**Kick-off: folding hexacopter airframe**

Our dealers sell to survey and camera crews who fit their own motors, battery and electronics. They want a bare six-rotor airframe that folds for transport. We plan 200 a year.

- **Size:** 1,100 mm between opposite motors, for 18 to 20 inch propellers. Folded and bare, it ships in a carton of 600 x 600 x 550 mm inside.
- **Mass:** airframe 2.6 kg at most; aircraft 9 kg at take-off.
- **Carries:** a 2.2 kg battery of 180 x 80 x 75 mm, a 3 kg payload below with 250 mm clear to the ground, and 0.5 kg of avionics on top.
- **Loads:** 28 N from each rotor at full thrust; prove the arms at twice that. Landings at 3 g, with 40 N of drag on each side. It must not tip on a 20 degree slope.
- **Folding:** by bare hand, with at most 15 N to release an arm. Arms stay put when spread and when folded, even with the frame on its side. A spread arm may have half a degree of play.
- **Motors:** four M3 screws on circles of 19 to 32 mm.
- **Power:** 22.2 V, 81 A in hover, 180 A for seconds, distributed to six arms. Arm leads come with XT60 plugs fitted (15.5 x 8.1 mm) and run inside.
- **Service:** the power wiring must be reachable without removing an arm.
- **Surroundings:** dust and wet grass; no flying in rain.
- **Cost:** 800 euros ex works, tooling included in the first year.

We have a general machine shop with sheet cutting and assembly benches. Regular suppliers do castings, mouldings, plating, heat treatment, composites, springs, rubber, circuit boards and fasteners.

---

## What the loads come to

I put each motor 352 mm from its fold axis. Full thrust is then 28 N x 0.352 m = 10 Nm at the joint, and the proof load is 20 Nm. A 3 g landing gives 3 x 9 x 9.81 / 2 = 132 N upward on each skid; with 40 N of drag that makes 138 N. Battery and payload hang 51 N on their mount, and 3 x 51 = 153 N in a 3 g landing. The drag on both skids adds 2 x 40 x 5.2 / 9 = 46 N sideways.

## Which way the arms fold, and what carries them

| Choice | Option | Result |
|---|---|---|
| Folding | sideways, in one plane | pivots are 201.5 mm apart and an arm reaches 385 mm, so each lies across the next pivot |
| | **downward** | 533 mm across, inside the carton |
| Body | one 4 mm plate | 20 Nm on a 38 mm lobe, less two 3.2 mm holes: 237 MPa in bending |
| | **two 2 mm plates, 38 mm apart** | 20 Nm / 40 mm = 500 N in each plate, 8 MPa |
| Arm tube | 16 x 14 mm | a quarter of the stiffness |
| | **25 x 23 mm** | 39 MPa at proof load, at the socket's mouth |

Folding down sets the height. With the fold axes 428 mm above the floor, an arm hanging 82 degrees below level ends 45 mm clear of it. The same height leaves 297 mm under the battery tray.

The tube bends about 28 x 306³ / (3 x 60,000 x 5,438) = 0.8 mm at full thrust.

## Thrust into solid metal, not into the lock

Each root block stands between the plates as their spacer, held by four M3 screws from above and four from below. The arm socket's flange closes on the fronts of the block's two cheeks at 5 degrees above level, and under them at 82 degrees below. With the pressure centred about 7 mm above the pivot, proof load puts 2,900 N on the 5 mm pivot pin. That is 1,450 N on each shear plane, about 100 MPa where the pin is drilled for its screw.

A clamping thumbscrew could hold the arm, but it can be forgotten. I use a sprung cross pin that slides in the cheeks and drops in by itself at both ends: over a ledge when the arm is spread, under a hook when it is folded. Pushing its two knobs 7 mm inward frees the arm.

The spring rate is 70,000 x 0.7⁴ / (8 x 5.5³ x 20) = 0.63 N/mm. Fitted 12 mm short of its free length, it gives 7.6 N at rest and 12 N at release.

The nut on the guide rod is the pin's stop. It is set so that the pin just touches the ledge, which takes up wear and keeps the pin from wedging deeper under thrust.

## Holding thin tubes without crushing or turning

Slit collars clamp every tube. M2.5 set screws stand in jig-drilled holes and clock the motor faces and skids; they don't clamp. Each arm and leg tube bottoms at one end only and has 0.5 mm to spare at the other, so its sawn length can't keep the holes from meeting.

The arm socket's barrel carries the whole thrust moment, so it is slit lengthwise only. I estimate a stress swing near 80 MPa there at full thrust, still to be tested, and choose 7075 for it.

## Standing and landing

The skids are 480 mm apart and 525 mm long. Even with the centre of mass as high as the motor faces (470 mm), the frame tips only at atan(240 / 470) = 27 degrees.

The legs splay 18 degrees. A landing bends each one with 41 N across it in the splay plane and 40 N of drag: 57 N x 378 mm / 435 mm³ = 50 MPa at the socket's mouth. The leg socket's foot runs out under a root block and shares two of its screws, so the load reaches both plates.

## Materials and processes at 200 a year

Cast blocks, sockets and housings would need three dies. At perhaps 15,000 euros each, that is 225 euros a frame in the first year, and the bores would still need machining. The cost aim therefore points to milling and routing. All six arms are alike, and one routed shape serves as both hatch and deck.

| Pieces | Material | Process and what it asks |
|---|---|---|
| Plates, hatch, deck, tray, side panels, housing covers | carbon-epoxy twill sheet, listed under the grade phenolic laminate | routed; inside corners take a cutter's radius |
| Arm, leg and skid tubes | roll-wrapped carbon, same listing | sawn, drilled in a jig |
| Root block, motor housing, leg socket, tee | aluminium 6061-T6 | milled, anodised; clamp slits open to a saw |
| Arm socket | aluminium 7075-T6 | milled, anodised |
| Posts, spacers, knobs | aluminium 6061-T6 | turned, anodised |
| Pivot and lock pins | stainless 420 | turned, hardened, ground |
| Pivot washers | acetal | turned |
| Guide rod | brass C360 | turned from hexagon, cross-drilled |
| Lock spring | stainless 304 | coiled |
| Skid sleeves | foam | sawn tube, grooved |
| Power board | FR4 | etched, heavy copper |

Screws, stop nuts, the rubber grommet and the sleeves for the arm leads are bought.

## A way for the leads

The battery lead rises through the grommet, which keeps it off the plate's conducting edge, to the power board under the hatch. The board's six outlets, which the program doesn't model, feed the arms.

An arm lead passes a 17 x 11 mm window in the root block, the 9 mm gap between the socket's ears, the tube, and a 21 x 10 mm way into the motor housing. An XT60 plug fits through all of them, but only while the pivot pin is drawn.

## Building and opening it

1. Build each arm on the bench: spring, rod and stop nut into the block, then socket, pins and knobs, then tube, housing and cover. Spread the arm and set the nut.
2. Build the landing gears, and join hatch, deck and their eight posts into one lid.
3. Fit the board to the bottom plate, then the two arms above the legs, the leg sockets and gears, and the other four arms.
4. Stand the side panels in their slots, lower the top plate, then fit the lid and the tray.

For service, four screws under the body release the lid. They sit above the tray, so they need an L-key, or the tray comes off first.

## Check against the brief

| Target | Verdict |
|---|---|
| 1,100 mm, 20 inch propellers | met: 1,102 mm at the motor faces, about 40 mm between propeller tips |
| Carton | met: 533 x 525 x 499 mm in 600 x 600 x 550 mm |
| Mass 2.6 kg | to be tested: specified at 2.45 kg, my sum of the pieces with the carbon at 1.55 g/cm³; the sleeves for the arm leads add about 25 g |
| Take-off at 9 kg | not shown: 9 - 2.475 - 2.2 - 3 - 0.5 = 0.825 kg is left for motors, propellers, controllers and leads; the buyer must say what these weigh |
| Battery and payload | room for the battery met: 94 mm between the tray posts, 107 mm high, on a 200 mm tray; 153 N down with 46 N sideways on the tray to be tested before release |
| 250 mm under the payload mount | met: 297 mm |
| Avionics | place met, on the raised deck; 0.5 kg to be tested |
| Thrust and proof load | to be tested; tube, pin and plates are lightly stressed |
| 3 g landing | to be tested; I estimate 120 MPa in the leg socket's foot |
| 20 degree slope | met: 27 degrees |
| Release force 15 N | to be tested: 12 N of spring with the arm's weight lifted, plus friction |
| Arms held at both ends | not shown: the hook bars a folded arm, but the ledge slopes 5 degrees, so a spread arm's weight pushes the pin toward release; spring and friction against it must be worked out, then tested with a motor on and the frame on its side |
| Half a degree of play when spread | to be tested; estimate a quarter of a degree |
| Motor screws, 19 to 32 mm | met: the slots take screws 9.5 to 16 mm from the centre |
| 81 A and 180 A | to be tested on the board, once its copper is sized for 180 A |
| XT60 leads inside | met, with the pivot pin drawn: 8.1 mm of plug in the 9 mm gap |
| Wiring reachable | met at the power board: four screws, no arm removed; to be tested for a lead inside an arm, which would need that arm's pivot pin drawn to pass its plug. The manual therefore shows how the old lead, its plug cut off, draws a new one out past the pin, bare ends first, to be soldered on at the motor housing. It allows wires up to 3.5 mm thick: two in a 0.5 mm sleeve measure 2 x 3.5 + 2 x 0.5 = 8 mm by 4.5 mm, and 9 x 7 mm is free under the pin. |
| Dust, wet grass | to be tested; aluminium is anodised and pins are stainless, but the vented body isn't sealed, so the power board needs a protective coating |
| 800 euros | not costed: quotes for the 22 milled pieces and all the rest must be summed before release; served by milling without dies, repeated arms and the shared hatch shape |

These weak spots stay open:

- A folded arm over a leg hangs only about 2 mm from the tee. Arms must be lowered by hand; one that falls with its motor on will strike it. The fold must stop a little higher, for which the carton has room, or the tee needs a buffer.
- The hook needs room for milling scatter, so a folded arm can lift about one degree. The buyer must be asked whether that counts as staying put; if not, the hook needs a closer fit.
- The arm outlets are unfused, so a lead that chafes through on metal or carbon can start a fire. Each airframe therefore comes with six sleeves of braided polyester, 0.5 mm thick and 6 mm in bore for two 3.5 mm wires, which the crew slides over the leads from their bare ends. The program doesn't list these sleeves. A sleeve covers its lead from the plug into the motor housing, which begins 201.5 + 352 - 36 = 518 mm from the frame's centre, so it is 550 mm long and is trimmed to suit. Its fit between the ears and its wear in repeated folding are to be tested before release. Sleeves don't interrupt a short, so a fuse for each outlet must be settled with the buyer.

design.py (build123d, millimetres) builds the pieces and their assembly, and ends with product, the parts list, where each made piece names the folder of its shop programs. Its other words: bodies: what moves as one, the first standing still; joins: how the copies of a body hold; joints: a tree, each at 0 in the pose drawn; after: joints that move first; holds_by: the pair that keeps a setting, or hand, or load; stops: copies that meet at the end of a range; springs: their two ends; order: each copy with the way it comes from, and how far; show: about six seconds of the product at work; part_of: the larger machine; carries: the load of its use; yearly: how many are made in a year; spec: the ratings, loads, sizes and flows of such a product; drives: what moves each axis; tools: tool points with their payload. Part 1 of 2:

FILE: design.py
"""Folding carbon airframe of a hexacopter, 1,100 mm between opposite motors, with its arms folded."""

import math

from build123d import *


def sin(degrees):
    return math.sin(math.radians(degrees))


def cos(degrees):
    return math.cos(math.radians(degrees))


def turned(x, y, degrees):
    return x * cos(degrees) - y * sin(degrees), x * sin(degrees) + y * cos(degrees)


def corners(x, y):
    return [(x, y), (-x, y), (-x, -y), (x, -y)]


# Screws
M3, M3_CLEAR, PINCH_CLEAR, M3_SEAT, M3_DRILL = 3, 3.2, 3.4, 6, 2.5
M25, M25_CLEAR, M25_DRILL = 2.5, 2.7, 2.05
M4, M4_PITCH = 4, 0.7
TAP_RUNOUT = 2  # drilled past each blind thread
LEAD_IN = 0.4  # chamfer at the mouth of a seat or slot

# Body
ARMS = 6
ARM_ANGLES = [k * 360 / ARMS for k in range(ARMS)]
PLATE, THIN_PLATE = 2, 1.5
BODY_Z, GAP = 412, 38  # underside of the body; room between its plates
FLOOR_Z = BODY_Z + PLATE
TOP_Z = FLOOR_Z + GAP + PLATE
APOTHEM, LOBE_R, LOBE_W, LOBE_ROUND = 157.5, 190, 38, 3
PANEL_R, PANEL_L = 153.5, 118
PANEL_NIP = 0.06  # a panel is this much higher than the gap, so that the plates hold it still
TAB_X, TAB_SLOT, TAB_RELIEF = 48, (10, 1.6), 2.2
TAB_L, TAB_POINT = 9, 0.5  # a tab's corners wedge in the round ends of its slot and hold the panel upright
PANEL_VENTS, PANEL_VENT, PANEL_VENT_PITCH, PANEL_VENT_OFF = 4, (31, 2.5), 10.5, -4
HATCH_W, HATCH_L, HATCH_WAIST, HATCH_DIP, HATCH_ROUND, HATCH_SEAM = 123, 186, 106, 168, 8, 0.8
PLUG_AT, PLUG_OPENING, OPENING_ROUND = (-82.5, -46), (19, 26), 1.2
STRAP_YS, STRAP_SLOT = (-106, -114), (88, 3)
MAST_AT, MAST_HOLE, MAST_SLOT_R, MAST_SLOT = (0, -139), 8, 13, (12, M3_CLEAR)
ACCESSORY_HOLES, ACCESSORY_D = corners(98.5, 13), 2.5
LEAD_AT, LEAD_HOLE = (0, -122), 32  # way for the battery lead, its outline
GROMMET_D, GROMMET_BORE, GROMMET_LIP = 38, 25, 2  # passes the battery lead's plugs one at a time

# Deck, tray and posts
POST_Y = 74
DECK_POSTS, DECK_POST_L, DECK_POST_D, DECK_POST_HEX, DECK_POST_FOOT = corners(42.5, POST_Y), 40, 5, 6, 6
STUD_L, HATCH_POST_HEX = 16, 6
POST_D, POST_CHAMFER = 6, 0.3
POST_THREAD = 8
TRAY_POSTS, TRAY_POST_L, TRAY_POST_HEX, TRAY_POST_FOOT = corners(51, POST_Y), 110, 7, 8
TRAY_W, TRAY_L, TRAY_CORNER, TRAY_NOTCH = 118, 200, 10, 1
TRAY_SLOT_W, TRAY_SLOT_XS, TRAY_SLOT_Y, TRAY_SLOT_L = 4.5, (44, 52.5), 39, 40
TRAY_MID_SLOT_Y, TRAY_MID_SLOT_L = 35, 34
TRAY_HOLES, TRAY_HOLE_D = [(x, y) for x in (-23.5, 23.5) for y in (-31, 0, 40)], 4
TRAY_END_HOLES = corners(28.5, 82)
TRAY_Z = BODY_Z - TRAY_POST_L - PLATE

# Power board
BOARD_W, BOARD_L, BOARD_T, BOARD_ROUND = 76, 84, 2, 4
BOARD_HOLES, SPACER_L = corners(33, 37), 10

# Folding joint; x runs outward from the pivot, z up
PIVOT_R, PIVOT_UP = 201.5, 14  # from the centre; above the bottom plate
DROOP = 82  # folded arm, below level
DIHEDRAL = 5  # spread arm, above level
FOLD = DROOP + DIHEDRAL
BLOCK_W, CHANNEL_W, CHANNEL_ROUND = 31, 20, 4.5
BLOCK_REAR, BLOCK_FRONT, BLOCK_TOP = -54.5, -14.5, GAP - PIVOT_UP
BLOCK_SCREWS, BLOCK_THREAD = [(x, y) for x in (-50.5, -19.5) for y in (-12.75, 12.75)], 7.5
NOSE_TOP, NOSE_ROUND, ROOT_ROUND = 15, 7, 2.2
STOP = 6  # pivot to both stop faces, and to the socket's flange
TOWER, SCALLOP_REAR, SCALLOP_ROUND = (-23.5, -15.5), -46, 5.5
WINDOW_X, WINDOW_Z, WINDOW_STEP, WINDOW_ROUND = (-45, -23.5), (-10.5, 1.5), (-15.5, -3.5), 2.2
CHEEK_HOLES, CHEEK_HOLE_D = [(0, 9.5), (-34.5, 8)], 2
BROW_X, BROW_UP = -4, 1  # the nose's top stands higher from here outward
WALL_T, BLOCK_FLOOR = 4, 2
FORK_MOUTH, FORK_FLARE = 4.5, 30  # the channel widens from here, in degrees a side, to lead the ears in
CABLE_WINDOW, CABLE_WINDOW_Z, CABLE_ROUND = (17, 11), -4.5, 2.2  # passes an XT60 plug, 15.5 x 8.1
PIVOT_HEAD = (6.2, 1)
PIVOT_D, PIVOT_THREAD, RUNNING_PLAY, PIVOT_CHAMFER = 5, 5, 0.04, 0.3
PIVOT_L = BLOCK_W - 0.1  # its screw nips the pin in the cheeks before it seats, so the ears turn and the screw does not
WASHER_T, WASHER_BORE, WASHER_SEAT, WASHER_PRESS = 1.5, 5.3, (9, 1.1), 0.08  # pressed into the ears
WASHER_D = WASHER_SEAT[0] + WASHER_PRESS

# Lock
LOCK_X, LOCK_Z, LOCK_D, LOCK_PLAY = -12.5, 7, 5, 0.08
LOCK_TRAVEL, LOCK_SPARE = 15.5, 3.5  # slot behind and ahead of the pin
LOCK_L, LOCK_THREAD = BLOCK_W + 0.4, 4
KNOB_D, KNOB_L, KNOB_WAIST, KNOB_COVE, KNOB_BORE, KNOB_FLOOR = 10, 7.5, 8, 3, 5, 3
LOCK_FREE = 7  # push on the knobs that frees the arm
GUIDE_HEX, GUIDE_HEAD_L, GUIDE_D, GUIDE_L, GUIDE_HOLE = 8, 8, M4, 48, 4.2
GUIDE_THREAD, GUIDE_POINT = 12, 0.6  # for the stop nut
GUIDE_NOSE_L, GUIDE_NOSE_D = 5, 3  # a cone leads the head back in between the ears
GUIDE_FRONT, GUIDE_CORNERS = GUIDE_HEAD_L / 2 + GUIDE_NOSE_L, GUIDE_HEX / cos(30)
SPRING_WIRE, SPRING_D, SPRING_COILS, SPRING_FREE = 0.7, 6.2, 20, 46
SPRING_SEAT = BLOCK_REAR + WALL_T
SPRING_L = LOCK_X - GUIDE_HEAD_L / 2 - SPRING_SEAT

# Tube clamps: seats for 25 mm and 16 mm carbon tube
TUBE_D = 25
TUBE_WALL, SEAT_PLAY = 1, 0.05  # the tubes are ground to h8
SEAT_D, COLLAR_D = TUBE_D + SEAT_PLAY, 28
LUG_W, LUG_TIP, LUG_ROUND, LUG_SCREW, LUG_SEAT = 9, 21, 1.5, 17.4, 4  # tip and screw from the tube's axis, head seat from the slit
SLIT, SAW_D, SAW_OFF = 1, 40, 31  # the slitting saw runs SAW_OFF from the tube's axis
KEY_L, KEY_HOLE, KEY_SUNK = 3, 2.55, 0.1  # M2.5 set screws, flush in the collars' sides, stand in holes of the tubes and clock them
KEY_R = COLLAR_D / 2 - KEY_SUNK
TUBE_ROOM = 0.5  # a tube bottoms at one end only; at the other its key holes place the collar
RELIEF_ROUND = 3.2  # cutter's radius behind each lug

# Arm; x runs along it from the pivot, z toward the motor's side
AXIS_UP = 2  # tube's axis above the pivot
FLANGE_D, FLANGE_T, FLANGE_FILLET, SOCKET_FLOOR, SOCKET_END = 30, 2, 4.1, 10, 46
SOCKET_LUG, SOCKET_RAMP, SOCKET_LUG_FILLET, SOCKET_SCREWS = 25.5, 25, 4.2, (33, 41.5)
SOCKET_KEY = 22
SEAM_X, SEAM, SEAM_ARC = 24.5, (1, 0.2), 230  # a shallow line round the barrel: wide, deep; degrees
FLUTE_Y, FLUTE_X, FLUTE = 8, 18.5, (15, 2.2)
EAR_W, EAR_GAP, EAR_TOP, EAR_BOTTOM = 19, 9, 11.3, -6.8
CAM_R, LEDGE_ROUND, TAIL_ROUND, HOOK_ROUND = 17.5, 2.7, 1, 0.5
BITE, TAKE_UP = 0.04, 2  # the ledge stands high by the pin's play in its slot, and runs on for the stop nut's adjustment
HOOK_PLAY = 0.15  # lets the pin in under the hook
PIN_R = (LOCK_D - LOCK_PLAY) / 2
LOCKED_PIN = turned(LOCK_X, LOCK_Z, -DIHEDRAL)
LEDGE_Z, LEDGE_END = LOCKED_PIN[1] - PIN_R + BITE, LOCKED_PIN[0] + PIN_R + TAKE_UP  # the pin of a spread arm stands over this ledge
SOCKET_WAY, SOCKET_WAY_DOWN, SOCKET_WAY_ROUND = (21, EAR_GAP), 1, 3.2  # passes an XT60 plug
ARM_TUBE_L, MOTOR_X = 301.5, 352

# Motor housing; the origin is where the motor's axis crosses the tube's
POD_W, POD_TIP, POD_SIDE_R, POD_NECK_R, POD_NECK_W = 58, 33.5, 36, 40, 31
POD_FACE, POD_RIM, POD_WALL, POD_FLOOR = 9.5, -9, 1.8, 2.5
POD_SHOULDER, POD_COLLAR, POD_POCKET, POD_FILLET = -48, (-65, -38), -36, 3.2
POD_CROWN, POD_CROWN_Z = 4, 10.5
POD_SEAT_END = SOCKET_FLOOR + ARM_TUBE_L + TUBE_ROOM - MOTOR_X
POD_LUG, POD_SCREW, POD_KEY, POD_SLIT, POD_SLIT_TOP = -51, -58, -51.5, -49.5, -3
POD_SAW, POD_SLIT_END, POD_SLIT_END_D = -53, -44, 3.2
POD_WAY = (21, 10)  # passes an XT60 plug
ARM_KEYS = [(SOCKET_KEY - SOCKET_FLOOR, 90), (MOTOR_X + POD_KEY - SOCKET_FLOOR, 90)]
MOTOR_HOLE, MOTOR_SLOT_R, MOTOR_SLOT = 11, 12.75, (9.7, M3_CLEAR)  # M3 motor bolt circles of 19 to 32 mm
LIGHT_HOLES, LIGHT_D = [turned(19.5, 0, a) for a in (-90, 0, 90)], 10
LEAD_WINDOW_X, LEAD_WINDOW = -32.5, (21, 5)
COVER_SCREWS, COVER_BOSS_D, COVER_THREAD, CORNER_HOLE_D = corners(19.5, 19.5), 7, 7, 4
POD_VENTS, POD_VENT, POD_VENT_PITCH, POD_VENT_DEPTH = 8, (10, 1.5), 3.6, 3
COVER_START = POD_COLLAR[1] + 0.3
GRILLE_SLOTS, GRILLE_SLOT, GRILLE_PITCH, GRILLE_X = 9, (21, 2.5), 7, -5
GRILLE_LONG_YS, GRILLE_LONG = (15.5, 21.5), (27, 3)

# Landing gear; z runs up the leg
SKID_X, SPLAY = 240, 18
SKID_D, SKID_L = 16, 525
FOAM_D, FOAM_L, FOAM_GROOVES, FOAM_PITCH, FOAM_GROOVE, FOAM_GRIP = 28, 120, 6, 18, (3, 2.5), 1
SKID_Z = FOAM_D / 2
LEG_SPAN = (BODY_Z - SKID_Z) / cos(SPLAY)  # skid's axis to the body, along the leg
LEG_X = SKID_X - LEG_SPAN * sin(SPLAY)
TEE_TOP, TEE_TAPER, TEE_SEAT, TEE_SLEEVE_D = 37, 18, 15.5, 20
TEE_LUG, TEE_LUG_FILLET, TEE_LUG_SCREW = 26, 2.2, 31.5
TEE_BOLT, TEE_BOLT_SEAT = 12, 10.5
SKID_PLAY, TEE_PLAY = 0.02, 0.25  # the halves close on the skid first and on the leg after it
TEE_KEY, SKID_KEY_R = 22, 9.8
LEG_TUBE_L = 394.5
LEG_SEAT = LEG_SPAN - TEE_SEAT - LEG_TUBE_L - TUBE_ROOM  # the seat's floor below the body
LEG_SOCKET_L, LEG_WEDGE, LEG_WAY, LEG_LUG, LEG_SCREW, LEG_KEY = 40, 14.5, 23, 28, 34, 20
LEG_FLANGE_X, LEG_FLANGE_W, LEG_THREAD = 3.5, 35, 7
LEG_SCREWS = [(15, y) for y in (-13.5, 13.5)]
LEG_KEYS, SKID_KEYS = [(TEE_KEY - TEE_SEAT, 0), (LEG_SPAN - LEG_KEY - TEE_SEAT, 90)], [(SKID_L / 2, 0)]
FOOT_T, FOOT_END, FOOT_TOE_W, FOOT_ROUND = 6, 54, 16, 4  # the flange runs on as a foot under the root block
FOOT_SCREWS = [(PIVOT_R + x - LEG_X, y) for x, y in BLOCK_SCREWS[:2]]
FOOT_START = (LEG_WEDGE - FOOT_T * cos(SPLAY)) / sin(SPLAY)  # where the wedge has thinned to the foot

UP, DOWN = (Align.CENTER, Align.CENTER, Align.MIN), (Align.CENTER, Align.CENTER, Align.MAX)


def near(sketch, *points):
    """The sketch's corners that lie nearest to these points."""
    return [min(sketch.vertices(), key=lambda v: math.dist((v.X, v.Y), p)) for p in points]


def drill(plane, points, d, depth):
    """Flat-ended holes that run from the plane against its normal."""
    return [plane * Pos(*p) * Solid.make_cylinder(d / 2, depth, Plane.XY.offset(-depth)) for p in points]


def tapped(plane, points, depth, d=M3, core=M3_DRILL):
    """Blind threads, with the core hole drilled on past them."""
    return drill(plane, points, d, depth) + drill(plane, points, core, depth + TAP_RUNOUT)


def mouth_chamfer(plane, d, size=LEAD_IN):
    """The lead-in of a hole that runs from the plane's origin against its normal."""
    return Solid.make_cone(d / 2, d / 2 + size, size, plane.offset(-size))


def cut(solids):
    for solid in solids:
        add(solid, mode=Mode.SUBTRACT)


# ---------------------------------------------------------------- carbon plates

PLATE_SCREWS = [turned(PIVOT_R + x, y, a) for a in ARM_ANGLES for x, y in BLOCK_SCREWS]
LEG_HOLES = [turned(LEG_X + x, y, a) for a in (0, 180) for x, y in LEG_SCREWS]


def body_outline():
    with BuildSketch() as s:
        RegularPolygon(APOTHEM, ARMS, major_radius=False)
        with PolarLocations(LOBE_R / 2, ARMS):
            Rectangle(LOBE_R, LOBE_W)
        fillet(s.vertices(), LOBE_ROUND)
    return s.sketch


def tab_places(angle):
    return [turned(x, -PANEL_R, angle) for x in (-TAB_X, TAB_X)]


def tab_slots():
    with BuildSketch() as s:
        for angle in ARM_ANGLES:
            with Locations(tab_places(angle)):
                SlotOverall(*TAB_SLOT, rotation=angle)
    return s.sketch


def hatch_outline():
    tips = corners(HATCH_W / 2, HATCH_L / 2)
    hollows = [(0, HATCH_DIP / 2), (-HATCH_WAIST / 2, 0), (0, -HATCH_DIP / 2), (HATCH_WAIST / 2, 0)]
    with BuildSketch() as s:
        with BuildLine():
            for k in range(4):
                ThreePointArc(tips[k], hollows[k], tips[(k + 1) % 4])
        make_face()
        fillet(s.vertices(), HATCH_ROUND)
    return s.sketch


def top_openings():
    hatch = hatch_outline()
    with BuildSketch() as s:
        add(hatch)
        offset(amount=HATCH_SEAM)
        with Locations(PLUG_AT):
            RectangleRounded(*PLUG_OPENING, OPENING_ROUND)
        with Locations([(0, y) for y in STRAP_YS]):
            SlotOverall(*STRAP_SLOT)
        with Locations(MAST_AT):
            Circle(MAST_HOLE / 2)
            with PolarLocations(MAST_SLOT_R, 4, 45):
                SlotOverall(*MAST_SLOT)
    return s.sketch


def slot_mouths(part, z):
    """The rims of the tab slots on the face at this height."""
    face = min(part.faces().filter_by(Plane.XY), key=lambda f: abs(f.center().Z - z))
    middles = [Vector(*at, z) for angle in ARM_ANGLES for at in tab_places(angle)]
    return [e for e in face.edges() if any((e.center() - at).length < TAB_SLOT[0] / 2 + 0.1 for at in middles) and e.length < TAB_SLOT[0]]


def make_top_plate():
    outline, slots, openings = body_outline(), tab_slots(), top_openings()
    with BuildPart() as p:
        with BuildSketch():
            add(outline)
            add([slots, openings], mode=Mode.SUBTRACT)
            with Locations(PLATE_SCREWS):
                Circle(M3_CLEAR / 2, mode=Mode.SUBTRACT)
            with Locations(ACCESSORY_HOLES):
                Circle(ACCESSORY_D / 2, mode=Mode.SUBTRACT)
        extrude(amount=PLATE)
        chamfer(slot_mouths(p.part, 0), LEAD_IN)
    return p.part


def make_bottom_plate():
    outline, slots = body_outline(), tab_slots()
    with BuildPart() as p:
        with BuildSketch():
            add(outline)
            add(slots, mode=Mode.SUBTRACT)
            with Locations(LEAD_AT):
                Circle(LEAD_HOLE / 2, mode=Mode.SUBTRACT)
            with Locations(PLATE_SCREWS + LEG_HOLES + DECK_POSTS + TRAY_POSTS + BOARD_HOLES):
                Circle(M3_CLEAR / 2, mode=Mode.SUBTRACT)
        extrude(amount=PLATE)
        chamfer(slot_mouths(p.part, PLATE), LEAD_IN)
    return p.part


def make_deck():
    """The raised deck and the flush hatch under it have one shape."""
    outline = hatch_outline()
    with BuildPart() as p:
        with BuildSketch():
            add(outline)
            with Locations(DECK_POSTS):
                Circle(M3_CLEAR / 2, mode=Mode.SUBTRACT)
        extrude(amount=PLATE)
    return p.part


def make_side_panel():
    height = GAP + PANEL_NIP
    with BuildPart() as p:
        with BuildSketch() as s:
            Rectangle(PANEL_L, height)
            with GridLocations(2 * TAB_X, 0, 2, 1):
                Rectangle(TAB_L, GAP + 2 * PLATE)
            rows = s.vertices().group_by(Axis.Y)
            chamfer(rows[0] + rows[-1], TAB_POINT)
            for x in (-TAB_X, TAB_X):  # cutter reliefs at the tabs' roots
                with Locations([(x + dx, y) for dx, y in corners((TAB_L + TAB_RELIEF) / 2, height / 2)]):
                    Circle(TAB_RELIEF / 2, mode=Mode.SUBTRACT)
            with Locations((PANEL_VENT_OFF, 0)), GridLocations(PANEL_VENT_PITCH, 0, PANEL_VENTS, 1):
                SlotOverall(*PANEL_VENT, rotation=90, mode=Mode.SUBTRACT)
        extrude(amount=THIN_PLATE)
    return p.part


def make_battery_tray():
    with BuildPart() as p:
        with BuildSketch() as s:
            Rectangle(TRAY_W, TRAY_L)
            chamfer(s.vertices(), TRAY_CORNER)
            with Locations([at for x in (*TRAY_SLOT_XS, (TRAY_W + TRAY_SLOT_W) / 2 - TRAY_NOTCH) for at in corners(x, TRAY_SLOT_Y)]):
                SlotOverall(TRAY_SLOT_L, TRAY_SLOT_W, rotation=90, mode=Mode.SUBTRACT)
            with GridLocations(0, 2 * TRAY_MID_SLOT_Y, 1, 2):
                SlotOverall(TRAY_MID_SLOT_L, TRAY_SLOT_W, rotation=90, mode=Mode.SUBTRACT)
            with Locations(TRAY_HOLES):
                Circle(TRAY_HOLE_D / 2, mode=Mode.SUBTRACT)
            with Locations(TRAY_POSTS + TRAY_END_HOLES):
                Circle(M3_CLEAR / 2, mode=Mode.SUBTRACT)
        extrude(amount=PLATE)
    return p.part


def make_power_board():
    with BuildPart() as p:
        with BuildSketch():
            RectangleRounded(BOARD_W, BOARD_L, BOARD_ROUND)
            with Locations(BOARD_HOLES):
                Circle(M3_CLEAR / 2, mode=Mode.SUBTRACT)
        extrude(amount=BOARD_T)
    return p.part


# ---------------------------------------------------------------- posts

def both_ends(length):
    return Plane.XY.offset(length), Plane((0, 0, 0), z_dir=(0, 0, -1))


def make_deck_post():
    with BuildPart() as p:
        with BuildSketch():
            RegularPolygon(DECK_POST_HEX / 2, 6, major_radius=False)
        extrude(amount=DECK_POST_FOOT)
        Cylinder(DECK_POST_D / 2, DECK_POST_L, align=UP)
        for end in both_ends(DECK_POST_L):
            cut(tapped(end, [(0, 0)], POST_THREAD))
    return p.part


def make_hatch_post():
    """A leg of the lid: hatch, deck and all eight posts lift out as one, once the four screws under the body are undone."""
    with BuildPart() as p:
        with BuildSketch():
            RegularPolygon(HATCH_POST_HEX / 2, 6, major_radius=False)
        extrude(amount=GAP)
        for end in both_ends(GAP):
            cut(tapped(end, [(0, 0)], POST_THREAD))
    return p.part


def make_tray_post():
    with BuildPart() as p:
        with BuildSketch():
            RegularPolygon(TRAY_POST_HEX / 2, 6, major_radius=False)
        extrude(amount=TRAY_POST_FOOT)
        Cylinder(POST_D / 2, TRAY_POST_L, align=UP)
        for end in both_ends(TRAY_POST_L):
            cut(tapped(end, [(0, 0)], POST_THREAD))
    return p.part


def make_board_spacer():
    with BuildPart() as p:
        Cylinder(POST_D / 2, SPACER_L, align=UP)
        chamfer(p.edges().filter_by(GeomType.CIRCLE), POST_CHAMFER)
        Cylinder(M3 / 2, SPACER_L, align=UP, mode=Mode.SUBTRACT)
    return p.part


# ---------------------------------------------------------------- folding joint

def cheek_outline():
    """Side view of the root block. The nose's underside stops the folded arm, its front the spread one."""
    half = FOLD / 2
    nose = turned(STOP / cos(half), 0, DIHEDRAL - half)
    root = (BLOCK_FRONT, (BLOCK_FRONT * cos(DROOP) - STOP) / sin(DROOP))
    top = NOSE_TOP + BROW_UP
    brow, rise = ((STOP - top * sin(DIHEDRAL)) / cos(DIHEDRAL), top), [(BROW_X + 2 * BROW_UP, top), (BROW_X, NOSE_TOP)]
    scallops = [(TOWER[1], NOSE_TOP), (TOWER[0], NOSE_TOP), (SCALLOP_REAR, NOSE_TOP)]
    with BuildSketch() as s:
        Polygon((BLOCK_REAR, -PIVOT_UP), (BLOCK_FRONT, -PIVOT_UP), root, nose, brow, *rise, scallops[0], (TOWER[1], BLOCK_TOP), (TOWER[0], BLOCK_TOP),
                scallops[1], scallops[2], (SCALLOP_REAR, BLOCK_TOP), (BLOCK_REAR, BLOCK_TOP), align=None)
        fillet(near(s, nose), NOSE_ROUND)
        fillet(near(s, root, *rise), ROOT_ROUND)
        fillet(near(s, *scallops), SCALLOP_ROUND)
        fillet(near(s, brow), TAIL_ROUND)
    return s.sketch


def cheek_window():
    (x0, x1), (z0, z1), (x2, z2) = WINDOW_X, WINDOW_Z, WINDOW_STEP
    with BuildSketch() as s:
        Polygon((x0, z0), (x1, z0), (x1, z2), (x2, z2), (x2, z1), (x0, z1), align=None)
        fillet(s.vertices(), WINDOW_ROUND)
    return s.sketch


def lock_slot():
    with BuildSketch() as s:
        with Locations((LOCK_X + (LOCK_SPARE - LOCK_TRAVEL) / 2, LOCK_Z)):
            SlotCenterToCenter(LOCK_TRAVEL + LOCK_SPARE, LOCK_D)
    return s.sketch


def block_channel():
    with BuildSketch() as s:
        with Locations((SPRING_SEAT, 0)):
            RectangleRounded(-2 * BLOCK_REAR, CHANNEL_W, CHANNEL_ROUND, align=(Align.MIN, Align.CENTER))
        dx, dy = turned(STOP, 0, FORK_FLARE)
        Polygon((FORK_MOUTH, -CHANNEL_W / 2), (FORK_MOUTH + dx, -CHANNEL_W / 2 - dy), (FORK_MOUTH + dx, CHANNEL_W / 2 + dy), (FORK_MOUTH, CHANNEL_W / 2), align=None)
    return s.sketch


def make_root_block():
    outline, window, slot, channel = cheek_outline(), cheek_window(), lock_slot(), block_channel()
    rear = Plane.YZ.offset(BLOCK_REAR)
    with BuildPart() as p:
        with BuildSketch(Plane.XZ):
            add(outline)
            add([window, slot], mode=Mode.SUBTRACT)
            Circle(PIVOT_D / 2, mode=Mode.SUBTRACT)
            with Locations(CHEEK_HOLES):
                Circle(CHEEK_HOLE_D / 2, mode=Mode.SUBTRACT)
        extrude(amount=BLOCK_W / 2, both=True)
        with BuildSketch(Plane.XY.offset(BLOCK_FLOOR - PIVOT_UP)):
            add(channel)
        extrude(amount=GAP, mode=Mode.SUBTRACT)
        with BuildSketch(rear):
            with Locations((0, LOCK_Z)):
                Circle(GUIDE_HOLE / 2)
            with Locations((0, CABLE_WINDOW_Z)):
                RectangleRounded(*CABLE_WINDOW, CABLE_ROUND)
        extrude(amount=WALL_T + CHANNEL_ROUND, mode=Mode.SUBTRACT)
        cut([mouth_chamfer(Plane.ZX.offset(BLOCK_W / 2), PIVOT_D, PIVOT_CHAMFER)])
        cut(tapped(Plane.XY.offset(BLOCK_TOP), BLOCK_SCREWS, BLOCK_THREAD))
        cut(tapped(Plane((0, 0, -PIVOT_UP), (1, 0, 0), (0, 0, -1)), BLOCK_SCREWS, BLOCK_THREAD - 0.5))
    return p.part


def collar_section(root_round, lugs=(-90,), d=COLLAR_D):
    """A tube clamp seen from its end: the collar, and a lug toward each of these directions."""
    with BuildSketch() as s:
        with Locations(Rot(Z=lugs[0])):
            Circle(d / 2)
        for angle in lugs:
            with Locations(Rot(Z=angle)):
                Rectangle(LUG_TIP, LUG_W, align=(Align.MIN, Align.CENTER))
        root = math.sqrt(d ** 2 - LUG_W ** 2) / 2
        for x, radius in ((root, root_round), (LUG_TIP, LUG_ROUND)):
            fillet(near(s, *[turned(x, y, a) for a in lugs for y in (-LUG_W / 2, LUG_W / 2)]), radius)
    return s.sketch


def lug_relief(start, end, ramp=0):
    """Side view of what is cut away behind a lug, with the tube's axis on y = 0; the far wall leans by ramp degrees."""
    near_y, far_y = -COLLAR_D / 2, -COLLAR_D / 2 - LUG_TIP
    with BuildSketch() as s:
        Polygon((start, near_y), (start, far_y), (end + LUG_TIP * sin(ramp) / cos(ramp), far_y), (end, near_y), align=None)
        fillet(near(s, (start, near_y), (end, near_y)), RELIEF_ROUND)
    return s.sketch


def saw_cut(stop, way):
    """Side view of the slit that the saw leaves when it comes in from the collar's open end, which lies toward way."""
    with BuildSketch() as s:
        with Locations((stop + way * SAW_D, -SAW_OFF)):
            SlotCenterToCenter(2 * SAW_D, SAW_D)
    return s.sketch


def pinch_holes(side, points):
    """Head seat, clearance hole and thread across a lug; side is the slit's middle plane, facing the heads."""
    return (drill(side.offset(COLLAR_D), points, M3_SEAT, COLLAR_D - LUG_SEAT) + drill(side.offset(LUG_SEAT), points, PINCH_CLEAR, LUG_SEAT)
            + drill(side, points, M3, COLLAR_D / 2))


def tube_seat(mouth, depth, d=SEAT_D):
    """Bore for a 25 mm tube, with its lead-in."""
    return drill(mouth, [(0, 0)], d, depth) + [mouth_chamfer(mouth, d)]


def key_holes(side, points, both=True):
    """Threads for the key screws, on the collar's neutral axis; side passes through the tube's axis."""
    return drill(side.offset(COLLAR_D), points, M25, COLLAR_D * (2 if both else 1))


def ear_outline():
    """Side view of an ear. The lock pin rides on its round tail and drops in at either end: over the ledge of a spread arm, under the hook of a folded one."""
    tail = -CAM_R - 1
    hook_z = LOCK_Z + PIN_R + HOOK_PLAY
    throat = ((EAR_BOTTOM * cos(DROOP) - hook_z) / sin(DROOP), EAR_BOTTOM)
    tip = turned(-math.sqrt(CAM_R ** 2 - hook_z ** 2), hook_z, DROOP)
    heel = (STOP, EAR_BOTTOM)
    with BuildSketch() as s:
        Circle(CAM_R)
        Polygon((tail, tail), turned(tail, hook_z, DROOP), throat, heel, (STOP, EAR_TOP), (LEDGE_END, EAR_TOP), (LEDGE_END, LEDGE_Z), (tail, LEDGE_Z),
                align=None, mode=Mode.INTERSECT)
        with Locations((STOP, EAR_BOTTOM)):
            Rectangle(LEDGE_ROUND, LEDGE_ROUND, align=(Align.MAX, Align.MAX))
        with Locations((STOP - LEDGE_ROUND, EAR_BOTTOM - LEDGE_ROUND)):
            Circle(LEDGE_ROUND, mode=Mode.SUBTRACT)
        fillet(near(s, (LEDGE_END, LEDGE_Z), throat), LEDGE_ROUND)
        fillet(near(s, (tail, LEDGE_Z), (LEDGE_END, EAR_TOP)), TAIL_ROUND)
        fillet(near(s, tip), HOOK_ROUND)
    return s.sketch


def socket_way():
    with BuildSketch() as s:
        with Locations((0, -SOCKET_WAY_DOWN)):
            RectangleRounded(*SOCKET_WAY, SOCKET_WAY_ROUND, rotation=90)
    return s.sketch


def seam_sweep():
    """End view of what the saw sweeps as it scores the line round the barrel."""
    with BuildSketch() as s:
        with BuildLine(mode=Mode.PRIVATE):
            path = CenterArc((0, 0), (COLLAR_D + SAW_D) / 2 - SEAM[1], 90 - SEAM_ARC / 2, SEAM_ARC)
        SlotArc(path, SAW_D)
    return s.sketch


def flange_section():
    return collar_section(FLANGE_FILLET, d=FLANGE_D)


def make_arm_socket():
    """The barrel carries the whole thrust moment, so it is slit lengthwise only, right through its floor."""
    ear, collar, flange = ear_outline(), collar_section(SOCKET_LUG_FILLET), flange_section()
    relief, slit, cable_way, seam = lug_relief(0, SOCKET_LUG, SOCKET_RAMP), saw_cut(STOP - 1, 1), socket_way(), seam_sweep()
    end = Plane((0, 0, AXIS_UP), (0, 1, 0), (1, 0, 0))
    side = Plane((0, 0, AXIS_UP), (1, 0, 0), (0, -1, 0))
    with BuildPart() as p:
        extrude(end.offset(STOP) * flange, FLANGE_T)
        extrude(end.offset(STOP + FLANGE_T) * collar, SOCKET_END - STOP - FLANGE_T)
        extrude(side * relief, FLANGE_D, both=True, mode=Mode.SUBTRACT)
        for y in (EAR_GAP / 2, -EAR_W / 2):
            extrude(Plane.XZ.offset(y) * ear, (EAR_W - EAR_GAP) / 2, dir=(0, -1, 0))
        cut(tube_seat(end.offset(SOCKET_END), SOCKET_END - SOCKET_FLOOR))
        extrude(end.offset(STOP) * cable_way, SOCKET_FLOOR - STOP, mode=Mode.SUBTRACT)
        cut(drill(Plane.XZ.offset(EAR_W), [(0, 0)], PIVOT_D, 2 * EAR_W))
        for face in (Plane.XZ.offset(EAR_W / 2), Plane.ZX.offset(EAR_W / 2)):
            cut(drill(face, [(0, 0)], *WASHER_SEAT) + [mouth_chamfer(face, WASHER_SEAT[0], PIVOT_CHAMFER), mouth_chamfer(face.offset(-WASHER_SEAT[1]), PIVOT_D, PIVOT_CHAMFER)])
        extrude(end.offset(SEAM_X) * seam, SEAM[0] / 2, both=True, mode=Mode.SUBTRACT)
        extrude(side * slit, SLIT / 2, both=True, mode=Mode.SUBTRACT)
        cut(pinch_holes(side, [(x, -LUG_SCREW) for x in SOCKET_SCREWS]) + key_holes(side, [(SOCKET_KEY, 0)]))
        with BuildSketch(Plane.XY.offset(AXIS_UP + COLLAR_D / 8)):
            with Locations((FLUTE_X, FLUTE_Y), (FLUTE_X, -FLUTE_Y)):
                SlotOverall(*FLUTE)
        extrude(amount=COLLAR_D / 2, mode=Mode.SUBTRACT)
    return p.part


def make_pivot_pin():
    head_d, head_t = PIVOT_HEAD
    with BuildPart() as p:
        Cylinder((PIVOT_D - RUNNING_PLAY) / 2, PIVOT_L, align=UP)
        Cylinder(head_d / 2, head_t, align=DOWN)
        rims = p.edges().filter_by(GeomType.CIRCLE).sort_by(Axis.Z)
        chamfer([rims[0], rims[-1]], POST_CHAMFER)
        cut(tapped(Plane.XY.offset(PIVOT_L), [(0, 0)], PIVOT_THREAD))
    return p.part


def make_pivot_washer():
    with BuildPart() as p:
        Cylinder(WASHER_D / 2, WASHER_T, align=UP)
        chamfer(p.edges().sort_by(Axis.Z)[-1], POST_CHAMFER)
        Cylinder(WASHER_BORE / 2, WASHER_T, align=UP, mode=Mode.SUBTRACT)
    return p.part


def make_lock_pin():
    with BuildPart() as p:
        Cylinder(PIN_R, LOCK_L, align=UP)
        chamfer(p.edges().filter_by(GeomType.CIRCLE), POST_CHAMFER)
        for end in both_ends(LOCK_L):
            cut(tapped(end, [(0, 0)], LOCK_THREAD, M25, M25_DRILL))
    return p.part


def make_lock_knob():
    with BuildPart() as p:
        Cylinder(KNOB_D / 2, KNOB_L, align=UP)
        chamfer(p.edges().filter_by(GeomType.CIRCLE), POST_CHAMFER)
        with BuildSketch(Plane.XZ):
            with Locations((KNOB_WAIST / 2 + KNOB_COVE, KNOB_L / 2)):
                Circle(KNOB_COVE)
        revolve(axis=Axis.Z, mode=Mode.SUBTRACT)
        with Locations((0, 0, KNOB_L)):
            CounterBoreHole(M25_CLEAR / 2, KNOB_BORE / 2, KNOB_L - KNOB_FLOOR)
    return p.part


def make_guide_rod():
    """Carries the spring and keeps the lock pin, which passes through two flats of its head, square in the slots. The nut on its tail is the pin's stop."""
    with BuildPart() as p:
        with BuildSketch(Plane.XY.offset(-GUIDE_FRONT)):
            RegularPolygon(GUIDE_HEX / 2, 6, major_radius=False)
        extrude(amount=GUIDE_NOSE_L + GUIDE_HEAD_L)
        with BuildSketch(Plane.XZ):
            Polygon((GUIDE_NOSE_D / 2, -GUIDE_FRONT), (GUIDE_CORNERS / 2, -GUIDE_FRONT), (GUIDE_CORNERS / 2, -GUIDE_HEAD_L / 2), align=None)
        revolve(axis=Axis.Z, mode=Mode.SUBTRACT)
        Cylinder(GUIDE_D / 2, GUIDE_HEAD_L / 2 + GUIDE_L, align=UP)
        chamfer(p.edges().sort_by(Axis.Z)[-1], GUIDE_POINT)
        flat = Plane.ZX.offset(GUIDE_HEX / 2)
        cut(drill(flat, [(0, 0)], LOCK_D, GUIDE_HEX) + [mouth_chamfer(flat, LOCK_D)])
    return p.part


def tube(d, wall, length, keys=()):
    """keys: height and bearing of each hole that crosses it for the key screws."""
    with BuildPart() as p:
        with BuildSketch():
            Circle(d / 2)
            Circle(d / 2 - wall, mode=Mode.SUBTRACT)
        extrude(amount=length)
        for z, bearing in keys:
            cut(drill(Plane((0, 0, z), z_dir=turned(1, 0, bearing)).offset(d), [(0, 0)], KEY_HOLE, 2 * d))
    return p.part


def make_lock_spring():
    return tube(SPRING_D, SPRING_WIRE, SPRING_L)


def make_arm_tube():
    return tube(TUBE_D, TUBE_WALL, ARM_TUBE_L, ARM_KEYS)


# ---------------------------------------------------------------- motor housing

POD_SIDE_OFF = POD_SIDE_R - POD_W / 2  # the flanks' centres lie this far across the middle
POD_VENT_XS = [(k - (POD_VENTS - 1) / 2) * POD_VENT_PITCH for k in range(POD_VENTS)]


def vent_floor(x):
    return math.sqrt(POD_SIDE_R ** 2 - x ** 2) - POD_SIDE_OFF - POD_VENT_DEPTH


def pod_outline(start=POD_SHOULDER):
    """The teardrop: a round tip, two flanks, and hollow arcs into the neck."""
    short = POD_SIDE_R - POD_TIP
    tip_x = (POD_SIDE_OFF ** 2 - short ** 2) / (2 * short)
    flank = Vector(0, -POD_SIDE_OFF)
    rise = POD_NECK_W / 2 + POD_NECK_R + POD_SIDE_OFF
    hollow = flank + Vector(-math.sqrt((POD_SIDE_R + POD_NECK_R) ** 2 - rise ** 2), rise)
    front = flank + (Vector(tip_x, 0) - flank).normalized() * POD_SIDE_R
    back = flank + (hollow - flank).normalized() * POD_SIDE_R
    neck = (hollow.X, POD_NECK_W / 2)
    with BuildSketch() as s:
        with BuildLine():
            RadiusArc((POD_TIP, 0), front, tip_x - POD_TIP)
            RadiusArc(front, back, -POD_SIDE_R)
            RadiusArc(back, neck, POD_NECK_R)
            Polyline(neck, (POD_SHOULDER, POD_NECK_W / 2), (POD_SHOULDER, 0))
            mirror(about=Plane.XZ)
        make_face()
        with Locations((start, 0)):
            Rectangle(2 * POD_W, 2 * POD_W, align=(Align.MIN, Align.CENTER), mode=Mode.INTERSECT)
    return s.sketch


def pod_pocket():
    outline = pod_outline(POD_POCKET - POD_WALL)
    with BuildSketch() as s:
        add(outline)
        offset(amount=-POD_WALL, kind=Kind.INTERSECTION)
        with Locations(COVER_SCREWS):
            Circle(COVER_BOSS_D / 2, mode=Mode.SUBTRACT)
        roots = [v for v in s.vertices() if any(abs(math.dist((v.X, v.Y), at) - COVER_BOSS_D / 2) < 0.01 for at in COVER_SCREWS)]
        fillet(roots, POD_FILLET)
        fillet(s.vertices().group_by(Axis.X)[0], POD_FILLET)
    return s.sketch


def motor_slots():
    with BuildSketch() as s:
        with PolarLocations(MOTOR_SLOT_R, 4, 45):
            SlotOverall(*MOTOR_SLOT)
        with Locations((LEAD_WINDOW_X, 0)):
            SlotOverall(*LEAD_WINDOW, rotation=90)
    return s.sketch


def pod_neck_section():
    """Where the collar runs into the housing's two flat faces."""
    collar = collar_section(POD_FILLET)
    with BuildSketch() as s:
        add(collar)
        with Locations((0, (POD_FACE + POD_RIM) / 2)):
            Rectangle(POD_NECK_W, POD_FACE - POD_RIM)
        fillet(near(s, *[(way * math.sqrt(COLLAR_D ** 2 / 4 - z ** 2), z) for way in (1, -1) for z in (POD_FACE, POD_RIM)]), POD_FILLET)
    return s.sketch


def pod_crown():
    """Side view of the corner that is rounded off where the collar ends above the motor face."""
    with BuildSketch() as s:
        with Locations((POD_COLLAR[1] - POD_CROWN, POD_CROWN_Z)):
            Rectangle(2 * POD_CROWN, 2 * POD_CROWN, align=(Align.MIN, Align.MIN))
            Circle(POD_CROWN, mode=Mode.SUBTRACT)
    return s.sketch


def make_motor_housing():
    outline, pocket, slots, crown = pod_outline(), pod_pocket(), motor_slots(), pod_crown()
    collar, neck = collar_section(POD_FILLET), pod_neck_section()
    relief, slit = lug_relief(POD_LUG, POD_POCKET + RELIEF_ROUND), saw_cut(POD_SAW, -1)
    mouth = Plane((POD_COLLAR[0], 0, 0), (0, 0, -1), (-1, 0, 0))
    face, rim = Plane.XY.offset(POD_FACE), Plane.XY.offset(POD_RIM)
    with BuildPart() as p:
        extrude(rim * outline, POD_FACE - POD_RIM, dir=(0, 0, 1))
        extrude(Plane.YZ.offset(POD_COLLAR[0]) * collar, POD_SHOULDER - POD_COLLAR[0])
        extrude(Plane.YZ.offset(POD_SHOULDER) * neck, POD_COLLAR[1] - POD_SHOULDER)
        for waste in (relief, crown):
            extrude(Plane.XZ * waste, COLLAR_D, both=True, mode=Mode.SUBTRACT)
        extrude(rim * pocket, POD_FACE - POD_FLOOR - POD_RIM, dir=(0, 0, 1), mode=Mode.SUBTRACT)
        cut(tube_seat(mouth, POD_SEAT_END - POD_COLLAR[0]))
        with BuildSketch(Plane.YZ.offset(POD_SEAT_END)):
            SlotOverall(*POD_WAY)
        extrude(amount=POD_POCKET + POD_FILLET - POD_SEAT_END, mode=Mode.SUBTRACT)
        extrude(face * slots, POD_FLOOR, dir=(0, 0, -1), mode=Mode.SUBTRACT)
        cut(drill(face, [(0, 0)], MOTOR_HOLE, POD_FLOOR) + drill(face, LIGHT_HOLES, LIGHT_D, POD_FLOOR))
        cut(drill(face, COVER_SCREWS, M3, POD_FACE - POD_RIM) + drill(face, COVER_SCREWS, CORNER_HOLE_D, POD_FACE - POD_RIM - COVER_THREAD))
        for x in POD_VENT_XS:
            with BuildSketch(Plane.XZ.offset(vent_floor(x)), Plane.XZ.offset(-vent_floor(x) - 2 * POD_VENT_DEPTH)):
                with Locations((x, 0)):
                    SlotOverall(*POD_VENT, rotation=90)
            extrude(amount=2 * POD_VENT_DEPTH, mode=Mode.SUBTRACT)
        extrude(Plane.XZ * slit, SLIT / 2, both=True, mode=Mode.SUBTRACT)
        cut(drill(Plane.XY, [(POD_SLIT_END, 0)], POD_SLIT_END_D, LUG_TIP))
        with Locations((POD_SLIT, 0, POD_SLIT_TOP)):
            Box(SLIT, 2 * COLLAR_D, 2 * COLLAR_D, align=DOWN, mode=Mode.SUBTRACT)
        cut(pinch_holes(Plane.XZ, [(POD_SCREW, -LUG_SCREW)]) + key_holes(Plane.XZ, [(POD_KEY, 0)]))
    return p.part


def make_housing_cover():
    outline = pod_outline(COVER_START)
    with BuildPart() as p:
        with BuildSketch():
            add(outline)
            with Locations((GRILLE_X, 0)), GridLocations(GRILLE_PITCH, 0, GRILLE_SLOTS, 1):
                SlotOverall(*GRILLE_SLOT, rotation=90, mode=Mode.SUBTRACT)
            with Locations([(0, way * y) for way in (1, -1) for y in GRILLE_LONG_YS]):
                SlotOverall(*GRILLE_LONG, mode=Mode.SUBTRACT)
            with Locations(COVER_SCREWS):
                Circle(M3_CLEAR / 2, mode=Mode.SUBTRACT)
        extrude(amount=THIN_PLATE, dir=(0, 0, 1))
    return p.part


# ---------------------------------------------------------------- landing gear

def leg_flange():
    """Seen from the body: round behind the leg, with a foot that runs out under the root block."""
    half, heel = LEG_FLANGE_W / 2, FOOT_SCREWS[0][0] + FOOT_ROUND
    toe = [(heel, -half), (FOOT_END, -FOOT_TOE_W / 2), (FOOT_END, FOOT_TOE_W / 2), (heel, half)]
    with BuildSketch() as s:
        with BuildLine():
            Polyline((LEG_FLANGE_X, -half), *toe, (LEG_FLANGE_X, half))
            ThreePointArc((LEG_FLANGE_X, half), (LEG_FLANGE_X - half, 0), (LEG_FLANGE_X, -half))
        make_face()
        fillet(near(s, *toe), FOOT_ROUND)
    return s.sketch


def make_leg_socket():
    """The origin is where the leg's axis meets the body. The wedge gives the splay; its foot shares the root block's two inner
    screws, so that a landing goes through the block into both plates."""
    flange, collar = leg_flange(), collar_section(POD_FILLET, (180,))
    relief, slit = lug_relief(LEG_WEDGE, LEG_LUG), saw_cut(-LEG_WEDGE, 1)
    under_body = Plane((0, 0, 0), (cos(SPLAY), 0, -sin(SPLAY)), (sin(SPLAY), 0, cos(SPLAY)))
    side = Plane((0, 0, 0), (0, 0, -1), (0, -1, 0))
    with BuildPart() as p:
        extrude(under_body * flange, -LEG_SOCKET_L)
        split(bisect_by=Plane.XY.offset(-LEG_WEDGE), keep=Keep.TOP)
        extrude(under_body * flange, -FOOT_T)
        extrude(Plane.XY.offset(-LEG_SOCKET_L) * collar, LEG_SOCKET_L - LEG_WEDGE)
        extrude(side * relief, LUG_W, both=True, mode=Mode.SUBTRACT)
        cut(tube_seat(Plane((0, 0, -LEG_SOCKET_L), z_dir=(0, 0, -1)), LEG_SOCKET_L - LEG_SEAT))
        Cylinder(LEG_WAY / 2, LEG_SOCKET_L, mode=Mode.SUBTRACT)
        cut(tapped(under_body, LEG_SCREWS, LEG_THREAD) + drill(under_body, FOOT_SCREWS, PINCH_CLEAR, FOOT_T))
        extrude(side * slit, SLIT / 2, both=True, mode=Mode.SUBTRACT)
        cut(pinch_holes(side, [(LEG_SCREW, -LUG_SCREW)]) + key_holes(side, [(LEG_KEY, 0)], both=False))
    return p.part


def tee_outline():
    """Seen along the skid: two flanks taper from the collar to the sleeve."""
    shoulder = (COLLAR_D / 2, TEE_TAPER)
    touch = math.degrees(math.atan2(TEE_TAPER, COLLAR_D / 2) - math.acos(TEE_SLEEVE_D / 2 / math.hypot(*shoulder)))
    x, z = turned(TEE_SLEEVE_D / 2, 0, touch)
    top_x = x + (shoulder[0] - x) * (TEE_TOP - z) / (TEE_TAPER - z)
    with BuildSketch() as s:
        with BuildLine():
            Polyline((x, z), (top_x, TEE_TOP), (-top_x, TEE_TOP), (-x, z))
            ThreePointArc((-x, z), (0, -TEE_SLEEVE_D / 2), (x, z))
        make_face()
    return s.sketch


def make_tee():
    """The origin is on the skid's axis. One slit opens both seats: the bolt draws it shut on the skid, then the pinch screws on the leg."""
    outline, collar = tee_outline(), collar_section(TEE_LUG_FILLET, (-90, 90))
    with BuildPart() as p:
        with Locations(Pos(Z=TEE_LUG) * Rot(Z=-90)):
            Cylinder(COLLAR_D / 2, TEE_LUG + TEE_SLEEVE_D, align=DOWN)
        extrude(Plane.XZ * outline, COLLAR_D, both=True, mode=Mode.INTERSECT)
        extrude(Plane.XY.offset(TEE_LUG) * collar, TEE_TOP - TEE_LUG)
        cut(tube_seat(Plane.XY.offset(TEE_TOP), TEE_TOP - TEE_SEAT, TUBE_D + TEE_PLAY))
        cut(drill(Plane.XZ.offset(COLLAR_D), [(0, 0)], SKID_D + SKID_PLAY, 2 * COLLAR_D))
        Box(SLIT, 2 * COLLAR_D, TEE_TOP, align=UP, mode=Mode.SUBTRACT)
        cut(pinch_holes(Plane.YZ, [(y, TEE_LUG_SCREW) for y in (-LUG_SCREW, LUG_SCREW)]))
        bolt = [(0, TEE_BOLT)]
        cut(drill(Plane.YZ.offset(COLLAR_D), bolt, M3_SEAT, COLLAR_D - TEE_BOLT_SEAT) + drill(Plane.YZ.offset(COLLAR_D), bolt, PINCH_CLEAR, COLLAR_D))
        cut(drill(Plane.YZ, bolt, M3, COLLAR_D))
        cut(key_holes(Plane.YZ, [(0, 0), (0, TEE_KEY)], both=False))
    return p.part


def make_leg_tube():
    return tube(TUBE_D, TUBE_WALL, LEG_TUBE_L, LEG_KEYS)


def make_skid_tube():
    return tube(SKID_D, TUBE_WALL, SKID_L, SKID_KEYS)


def make_foam_sleeve():
    width, depth = FOAM_GROOVE
    with BuildPart() as p:
        with BuildSketch(Plane.XZ):
            with Locations(((SKID_D - FOAM_GRIP) / 2, FOAM_L / 2)):
                Rectangle((FOAM_D - SKID_D + FOAM_GRIP) / 2, FOAM_L, align=(Align.MIN, Align.CENTER))
            with Locations((FOAM_D / 2, FOAM_L / 2)), GridLocations(0, FOAM_PITCH, 1, FOAM_GROOVES):
                Rectangle(2 * depth, width, mode=Mode.SUBTRACT)
        revolve(axis=Axis.Z)
    return p.part


# ---------------------------------------------------------------- bought parts

def grommet():
    """Keeps the battery lead off the conducting edge of the bottom plate."""
    with BuildPart() as p:
        with BuildSketch(Plane.XZ) as s:
            with Locations((GROMMET_BORE / 2, PLATE / 2)):
                Rectangle((GROMMET_D - GROMMET_BORE) / 2, PLATE + 2 * GROMMET_LIP, align=(Align.MIN, Align.CENTER))
            fillet(s.vertices(), GROMMET_LIP - 0.5)
            with Locations((LEAD_HOLE / 2, 0)):
                Rectangle(GROMMET_D, PLATE, align=(Align.MIN, Align.MIN), mode=Mode.SUBTRACT)
        revolve(axis=Axis.Z)
    return p.part


def cap_screw(d, length):
    """ISO 4762."""
    head_d, key = {M3: (5.5, 2.5), M25: (4.5, 2)}[d]
    with BuildPart() as p:
        Cylinder(head_d / 2, d, align=UP)
        chamfer(p.edges().sort_by(Axis.Z)[-1], d / 12)
        Cylinder(d / 2, length, align=DOWN)
        with BuildSketch(Plane.XY.offset(d)):
            RegularPolygon(key / 2, 6, major_radius=False)
        extrude(amount=-d / 2, mode=Mode.SUBTRACT)
    return p.part

def button_screw(length):
    """ISO 7380, M3."""
    head_d, head_h, crown_d, key = 5.7, 1.65, 2.6, 2
    with BuildPart() as p:
        with BuildSketch(Plane.XZ):
            with BuildLine():
                Polyline((crown_d / 2, head_h), (0, head_h), (0, -length), (M3 / 2, -length), (M3 / 2, 0), (head_d / 2, 0), (head_d / 2, 0.25))
                RadiusArc((head_d / 2, 0.25), (crown_d / 2, head_h), -M3)
            make_face()
        revolve(axis=Axis.Z)
        with BuildSketch(Plane.XY.offset(head_h)):
            RegularPolygon(key / 2, 6, major_radius=False)
        extrude(amount=-1, mode=Mode.SUBTRACT)
    return p.part


def set_screw(d, length):
    """ISO 4026."""
    with BuildPart() as p:
        Cylinder(d / 2, length, align=DOWN)
        chamfer(p.edges().sort_by(Axis.Z)[0], 0.12 * d)
        with BuildSketch():
            RegularPolygon(d / 4, 6, major_radius=False)
        extrude(amount=-d / 2, mode=Mode.SUBTRACT)
    return p.part


def stop_nut():
    """ISO 10511, M4."""
    flats, hex_h, collar_d, height = 7, 3.2, 6.6, 5
    with BuildPart() as p:
        with BuildSketch():
            RegularPolygon(flats / 2, 6, major_radius=False)
        extrude(amount=hex_h)
        Cylinder(collar_d / 2, height, align=UP)
        chamfer(p.edges().sort_by(Axis.Z)[-1], 0.5)
        Cylinder(M4 / 2, height, align=UP, mode=Mode.SUBTRACT)
    return p.part


# ---------------------------------------------------------------- places

FLIP, TO_X, FROM_X, TO_Y, FROM_Y = Rot(X=180), Rot(Y=90), Rot(Y=-90), Rot(X=-90), Rot(X=90)  # turn z to -z, +x, -x, +y, -y
HINGES = [Rot(Z=a) * Pos(PIVOT_R, 0, FLOOR_Z + PIVOT_UP) for a in ARM_ANGLES]
SOCKETS = [hinge * Rot(Y=DROOP) for hinge in HINGES]
PODS = [socket * Pos(MOTOR_X, 0, AXIS_UP) for socket in SOCKETS]
LOCKS = [hinge * Pos(LOCK_X, 0, LOCK_Z) for hinge in HINGES]
KNOBS = [lock * way * Pos(Z=LOCK_L / 2) for lock in LOCKS for way in (TO_Y, FROM_Y)]
TEES = [Rot(Z=a) * Pos(SKID_X, 0, SKID_Z) * Rot(Y=-SPLAY) for a in (0, 180)]
UNDER_FEET = [turned(LEG_X + x, y, a) for a in (0, 180) for x, y in FOOT_SCREWS]
UNDER_BLOCKS = [at for at in PLATE_SCREWS if all(math.dist(at, foot) > M3 for foot in UNDER_FEET)]
PANELS = [Rot(Z=a) * Pos(0, -PANEL_R, FLOOR_Z + GAP / 2) * Rot(Z=180 * (0 < a < 180)) * FROM_Y * Pos(Z=-THIN_PLATE / 2) for a in ARM_ANGLES]

if __name__ == "__main__":
    deck, panel, block, socket, housing, cover = make_deck(), make_side_panel(), make_root_block(), make_arm_socket(), make_motor_housing(), make_housing_cover()
    deck_post, hatch_post, tray_post, spacer = make_deck_post(), make_hatch_post(), make_tray_post(), make_board_spacer()
    pivot, washer, lock_pin, knob, guide, spring = make_pivot_pin(), make_pivot_washer(), make_lock_pin(), make_lock_knob(), make_guide_rod(), make_lock_spring()
    arm_tube, leg_socket, leg_tube, tee, skid, sleeve = make_arm_tube(), make_leg_socket(), make_leg_tube(), make_tee(), make_skid_tube(), make_foam_sleeve()
    m3x6, m3x8, m3x14, m3x20, m25x6 = cap_screw(M3, 6), cap_screw(M3, 8), cap_screw(M3, 14), cap_screw(M3, 20), cap_screw(M25, 6)
    button4, button6, stud, key, nut = button_screw(4), button_screw(6), set_screw(M3, STUD_L), set_screw(M25, KEY_L), stop_nut()
    assembly = Compound(children=[
        Pos(Z=BODY_Z) * make_bottom_plate(),  # Bottom plate-1
        Pos(Z=TOP_Z - PLATE) * make_top_plate(),  # Top plate-1
        Pos(Z=TOP_Z - PLATE) * deck,  # Hatch-1
        Pos(Z=TOP_Z + DECK_POST_L) * deck,  # Top deck-1
        Pos(Z=TRAY_Z) * make_battery_tray(),  # Battery tray-1
        Pos(Z=FLOOR_Z + SPACER_L) * make_power_board(),  # Power board-1
        Pos(*LEAD_AT, BODY_Z) * grommet(),  # Lead grommet-1
        *[place * panel for place in PANELS],  # Side panel
        *[Pos(x, y, TOP_Z) * deck_post for x, y in DECK_POSTS],  # Deck post
        *[Pos(x, y, FLOOR_Z) * hatch_post for x, y in DECK_POSTS],  # Hatch post
        *[Pos(x, y, TRAY_Z + PLATE) * tray_post for x, y in TRAY_POSTS],  # Tray post
        *[Pos(x, y, FLOOR_Z) * spacer for x, y in BOARD_HOLES],  # Board spacer
        *[place * block for place in HINGES],  # Root block
        *[place * FROM_Y * Pos(Z=-BLOCK_W / 2) * pivot for place in HINGES],  # Pivot pin
        *[place * TO_Y * Pos(Z=-LOCK_L / 2) * lock_pin for place in LOCKS],  # Lock pin
        *[place * knob for place in KNOBS],  # Lock knob
        *[place * FROM_X * guide for place in LOCKS],  # Guide rod
        *[place * Pos(SPRING_SEAT, 0, LOCK_Z) * TO_X * spring for place in HINGES],  # Lock spring
        *[place * socket for place in SOCKETS],  # Arm socket
        *[place * way * Pos(Z=EAR_W / 2 - WASHER_SEAT[1]) * washer for place in SOCKETS for way in (TO_Y, FROM_Y)],  # Pivot washer
        *[place * Pos(SOCKET_FLOOR, 0, AXIS_UP) * TO_X * arm_tube for place in SOCKETS],  # Arm tube
        *[place * housing for place in PODS],  # Motor housing
        *[place * Pos(Z=POD_RIM - THIN_PLATE) * cover for place in PODS],  # Housing cover
        *[place * Pos(Z=LEG_SPAN) * leg_socket for place in TEES],  # Leg socket
        *[place * Pos(Z=TEE_SEAT) * leg_tube for place in TEES],  # Leg tube
        *[place * tee for place in TEES],  # Tee
        *[place * TO_Y * Pos(Z=-SKID_L / 2) * skid for place in TEES],  # Skid tube
        *[place * way * Pos(Z=SKID_L / 2 - FOAM_L) * sleeve for place in TEES for way in (TO_Y, FROM_Y)],  # Foam sleeve
        *[Pos(x, y, TOP_Z) * m3x8 for x, y in PLATE_SCREWS],  # Top screw
        *[Pos(x, y, BODY_Z) * FLIP * m3x8 for x, y in UNDER_BLOCKS],  # Bottom screw
        *[Pos(x, y, BODY_Z - FOOT_T) * FLIP * m3x14 for x, y in UNDER_FEET],  # Foot screw
        *[Pos(x, y, TOP_Z + (STUD_L - PLATE) / 2) * stud for x, y in DECK_POSTS],  # Hatch stud
        *[Pos(x, y, TOP_Z + DECK_POST_L + PLATE) * m3x8 for x, y in DECK_POSTS],  # Deck screw
        *[Pos(x, y, BODY_Z) * FLIP * m3x8 for x, y in DECK_POSTS],  # Hatch post screw
        *[Pos(x, y, FLOOR_Z) * m3x8 for x, y in TRAY_POSTS],  # Tray post screw
        *[Pos(x, y, TRAY_Z) * FLIP * m3x8 for x, y in TRAY_POSTS],  # Tray screw
        *[Pos(x, y, BODY_Z) * FLIP * m3x6 for x, y in BOARD_HOLES],  # Spacer screw
        *[Pos(x, y, FLOOR_Z + SPACER_L + BOARD_T) * m3x6 for x, y in BOARD_HOLES],  # Board screw
        *[Pos(x, y, FLOOR_Z) * m3x8 for x, y in LEG_HOLES],  # Leg socket screw
        *[place * FROM_Y * Pos(Z=BLOCK_W / 2) * button4 for place in HINGES],  # Pivot screw
        *[place * Pos(Z=KNOB_FLOOR) * m25x6 for place in KNOBS],  # Knob screw
        *[place * Pos(BLOCK_REAR, 0, LOCK_Z) * FROM_X * nut for place in HINGES],  # Stop nut
        *[place * Pos(SOCKET_KEY, 0, AXIS_UP) * way * Pos(Z=KEY_R) * key for place in SOCKETS for way in (TO_Y, FROM_Y)],  # Socket key screw
        *[place * Pos(X=POD_KEY) * way * Pos(Z=KEY_R) * key for place in PODS for way in (TO_Y, FROM_Y)],  # Housing key screw
        *[place * Pos(0, -KEY_R, LEG_SPAN - LEG_KEY) * FROM_Y * key for place in TEES],  # Leg key screw
        *[place * Pos(r, 0, z) * TO_X * key for place in TEES for r, z in ((SKID_KEY_R, 0), (KEY_R, TEE_KEY))],  # Tee key screw
        *[place * Pos(x, -LUG_SEAT, AXIS_UP - LUG_SCREW) * FROM_Y * m3x8 for place in SOCKETS for x in SOCKET_SCREWS],  # Socket pinch screw
        *[place * Pos(POD_SCREW, -LUG_SEAT, -LUG_SCREW) * FROM_Y * m3x8 for place in PODS],  # Housing pinch screw
        *[place * Pos(x, y, POD_RIM - THIN_PLATE) * FLIP * button6 for place in PODS for x, y in COVER_SCREWS],  # Cover screw
        *[place * Pos(-LUG_SCREW, -LUG_SEAT, LEG_SPAN - LEG_SCREW) * FROM_Y * m3x8 for place in TEES],  # Leg pinch screw
        *[place * Pos(LUG_SEAT, y, TEE_LUG_SCREW) * TO_X * m3x8 for place in TEES for y in (-LUG_SCREW, LUG_SCREW)],  # Tee pinch screw
        *[place * Pos(TEE_BOLT_SEAT, 0, TEE_BOLT) * TO_X * m3x20 for place in TEES],  # Tee bolt
    ])


# ---------------------------------------------------------------- product

def point(place, x=0, y=0, z=0):
    return [round(v, 3) for v in (place * Pos(x, y, z)).position]
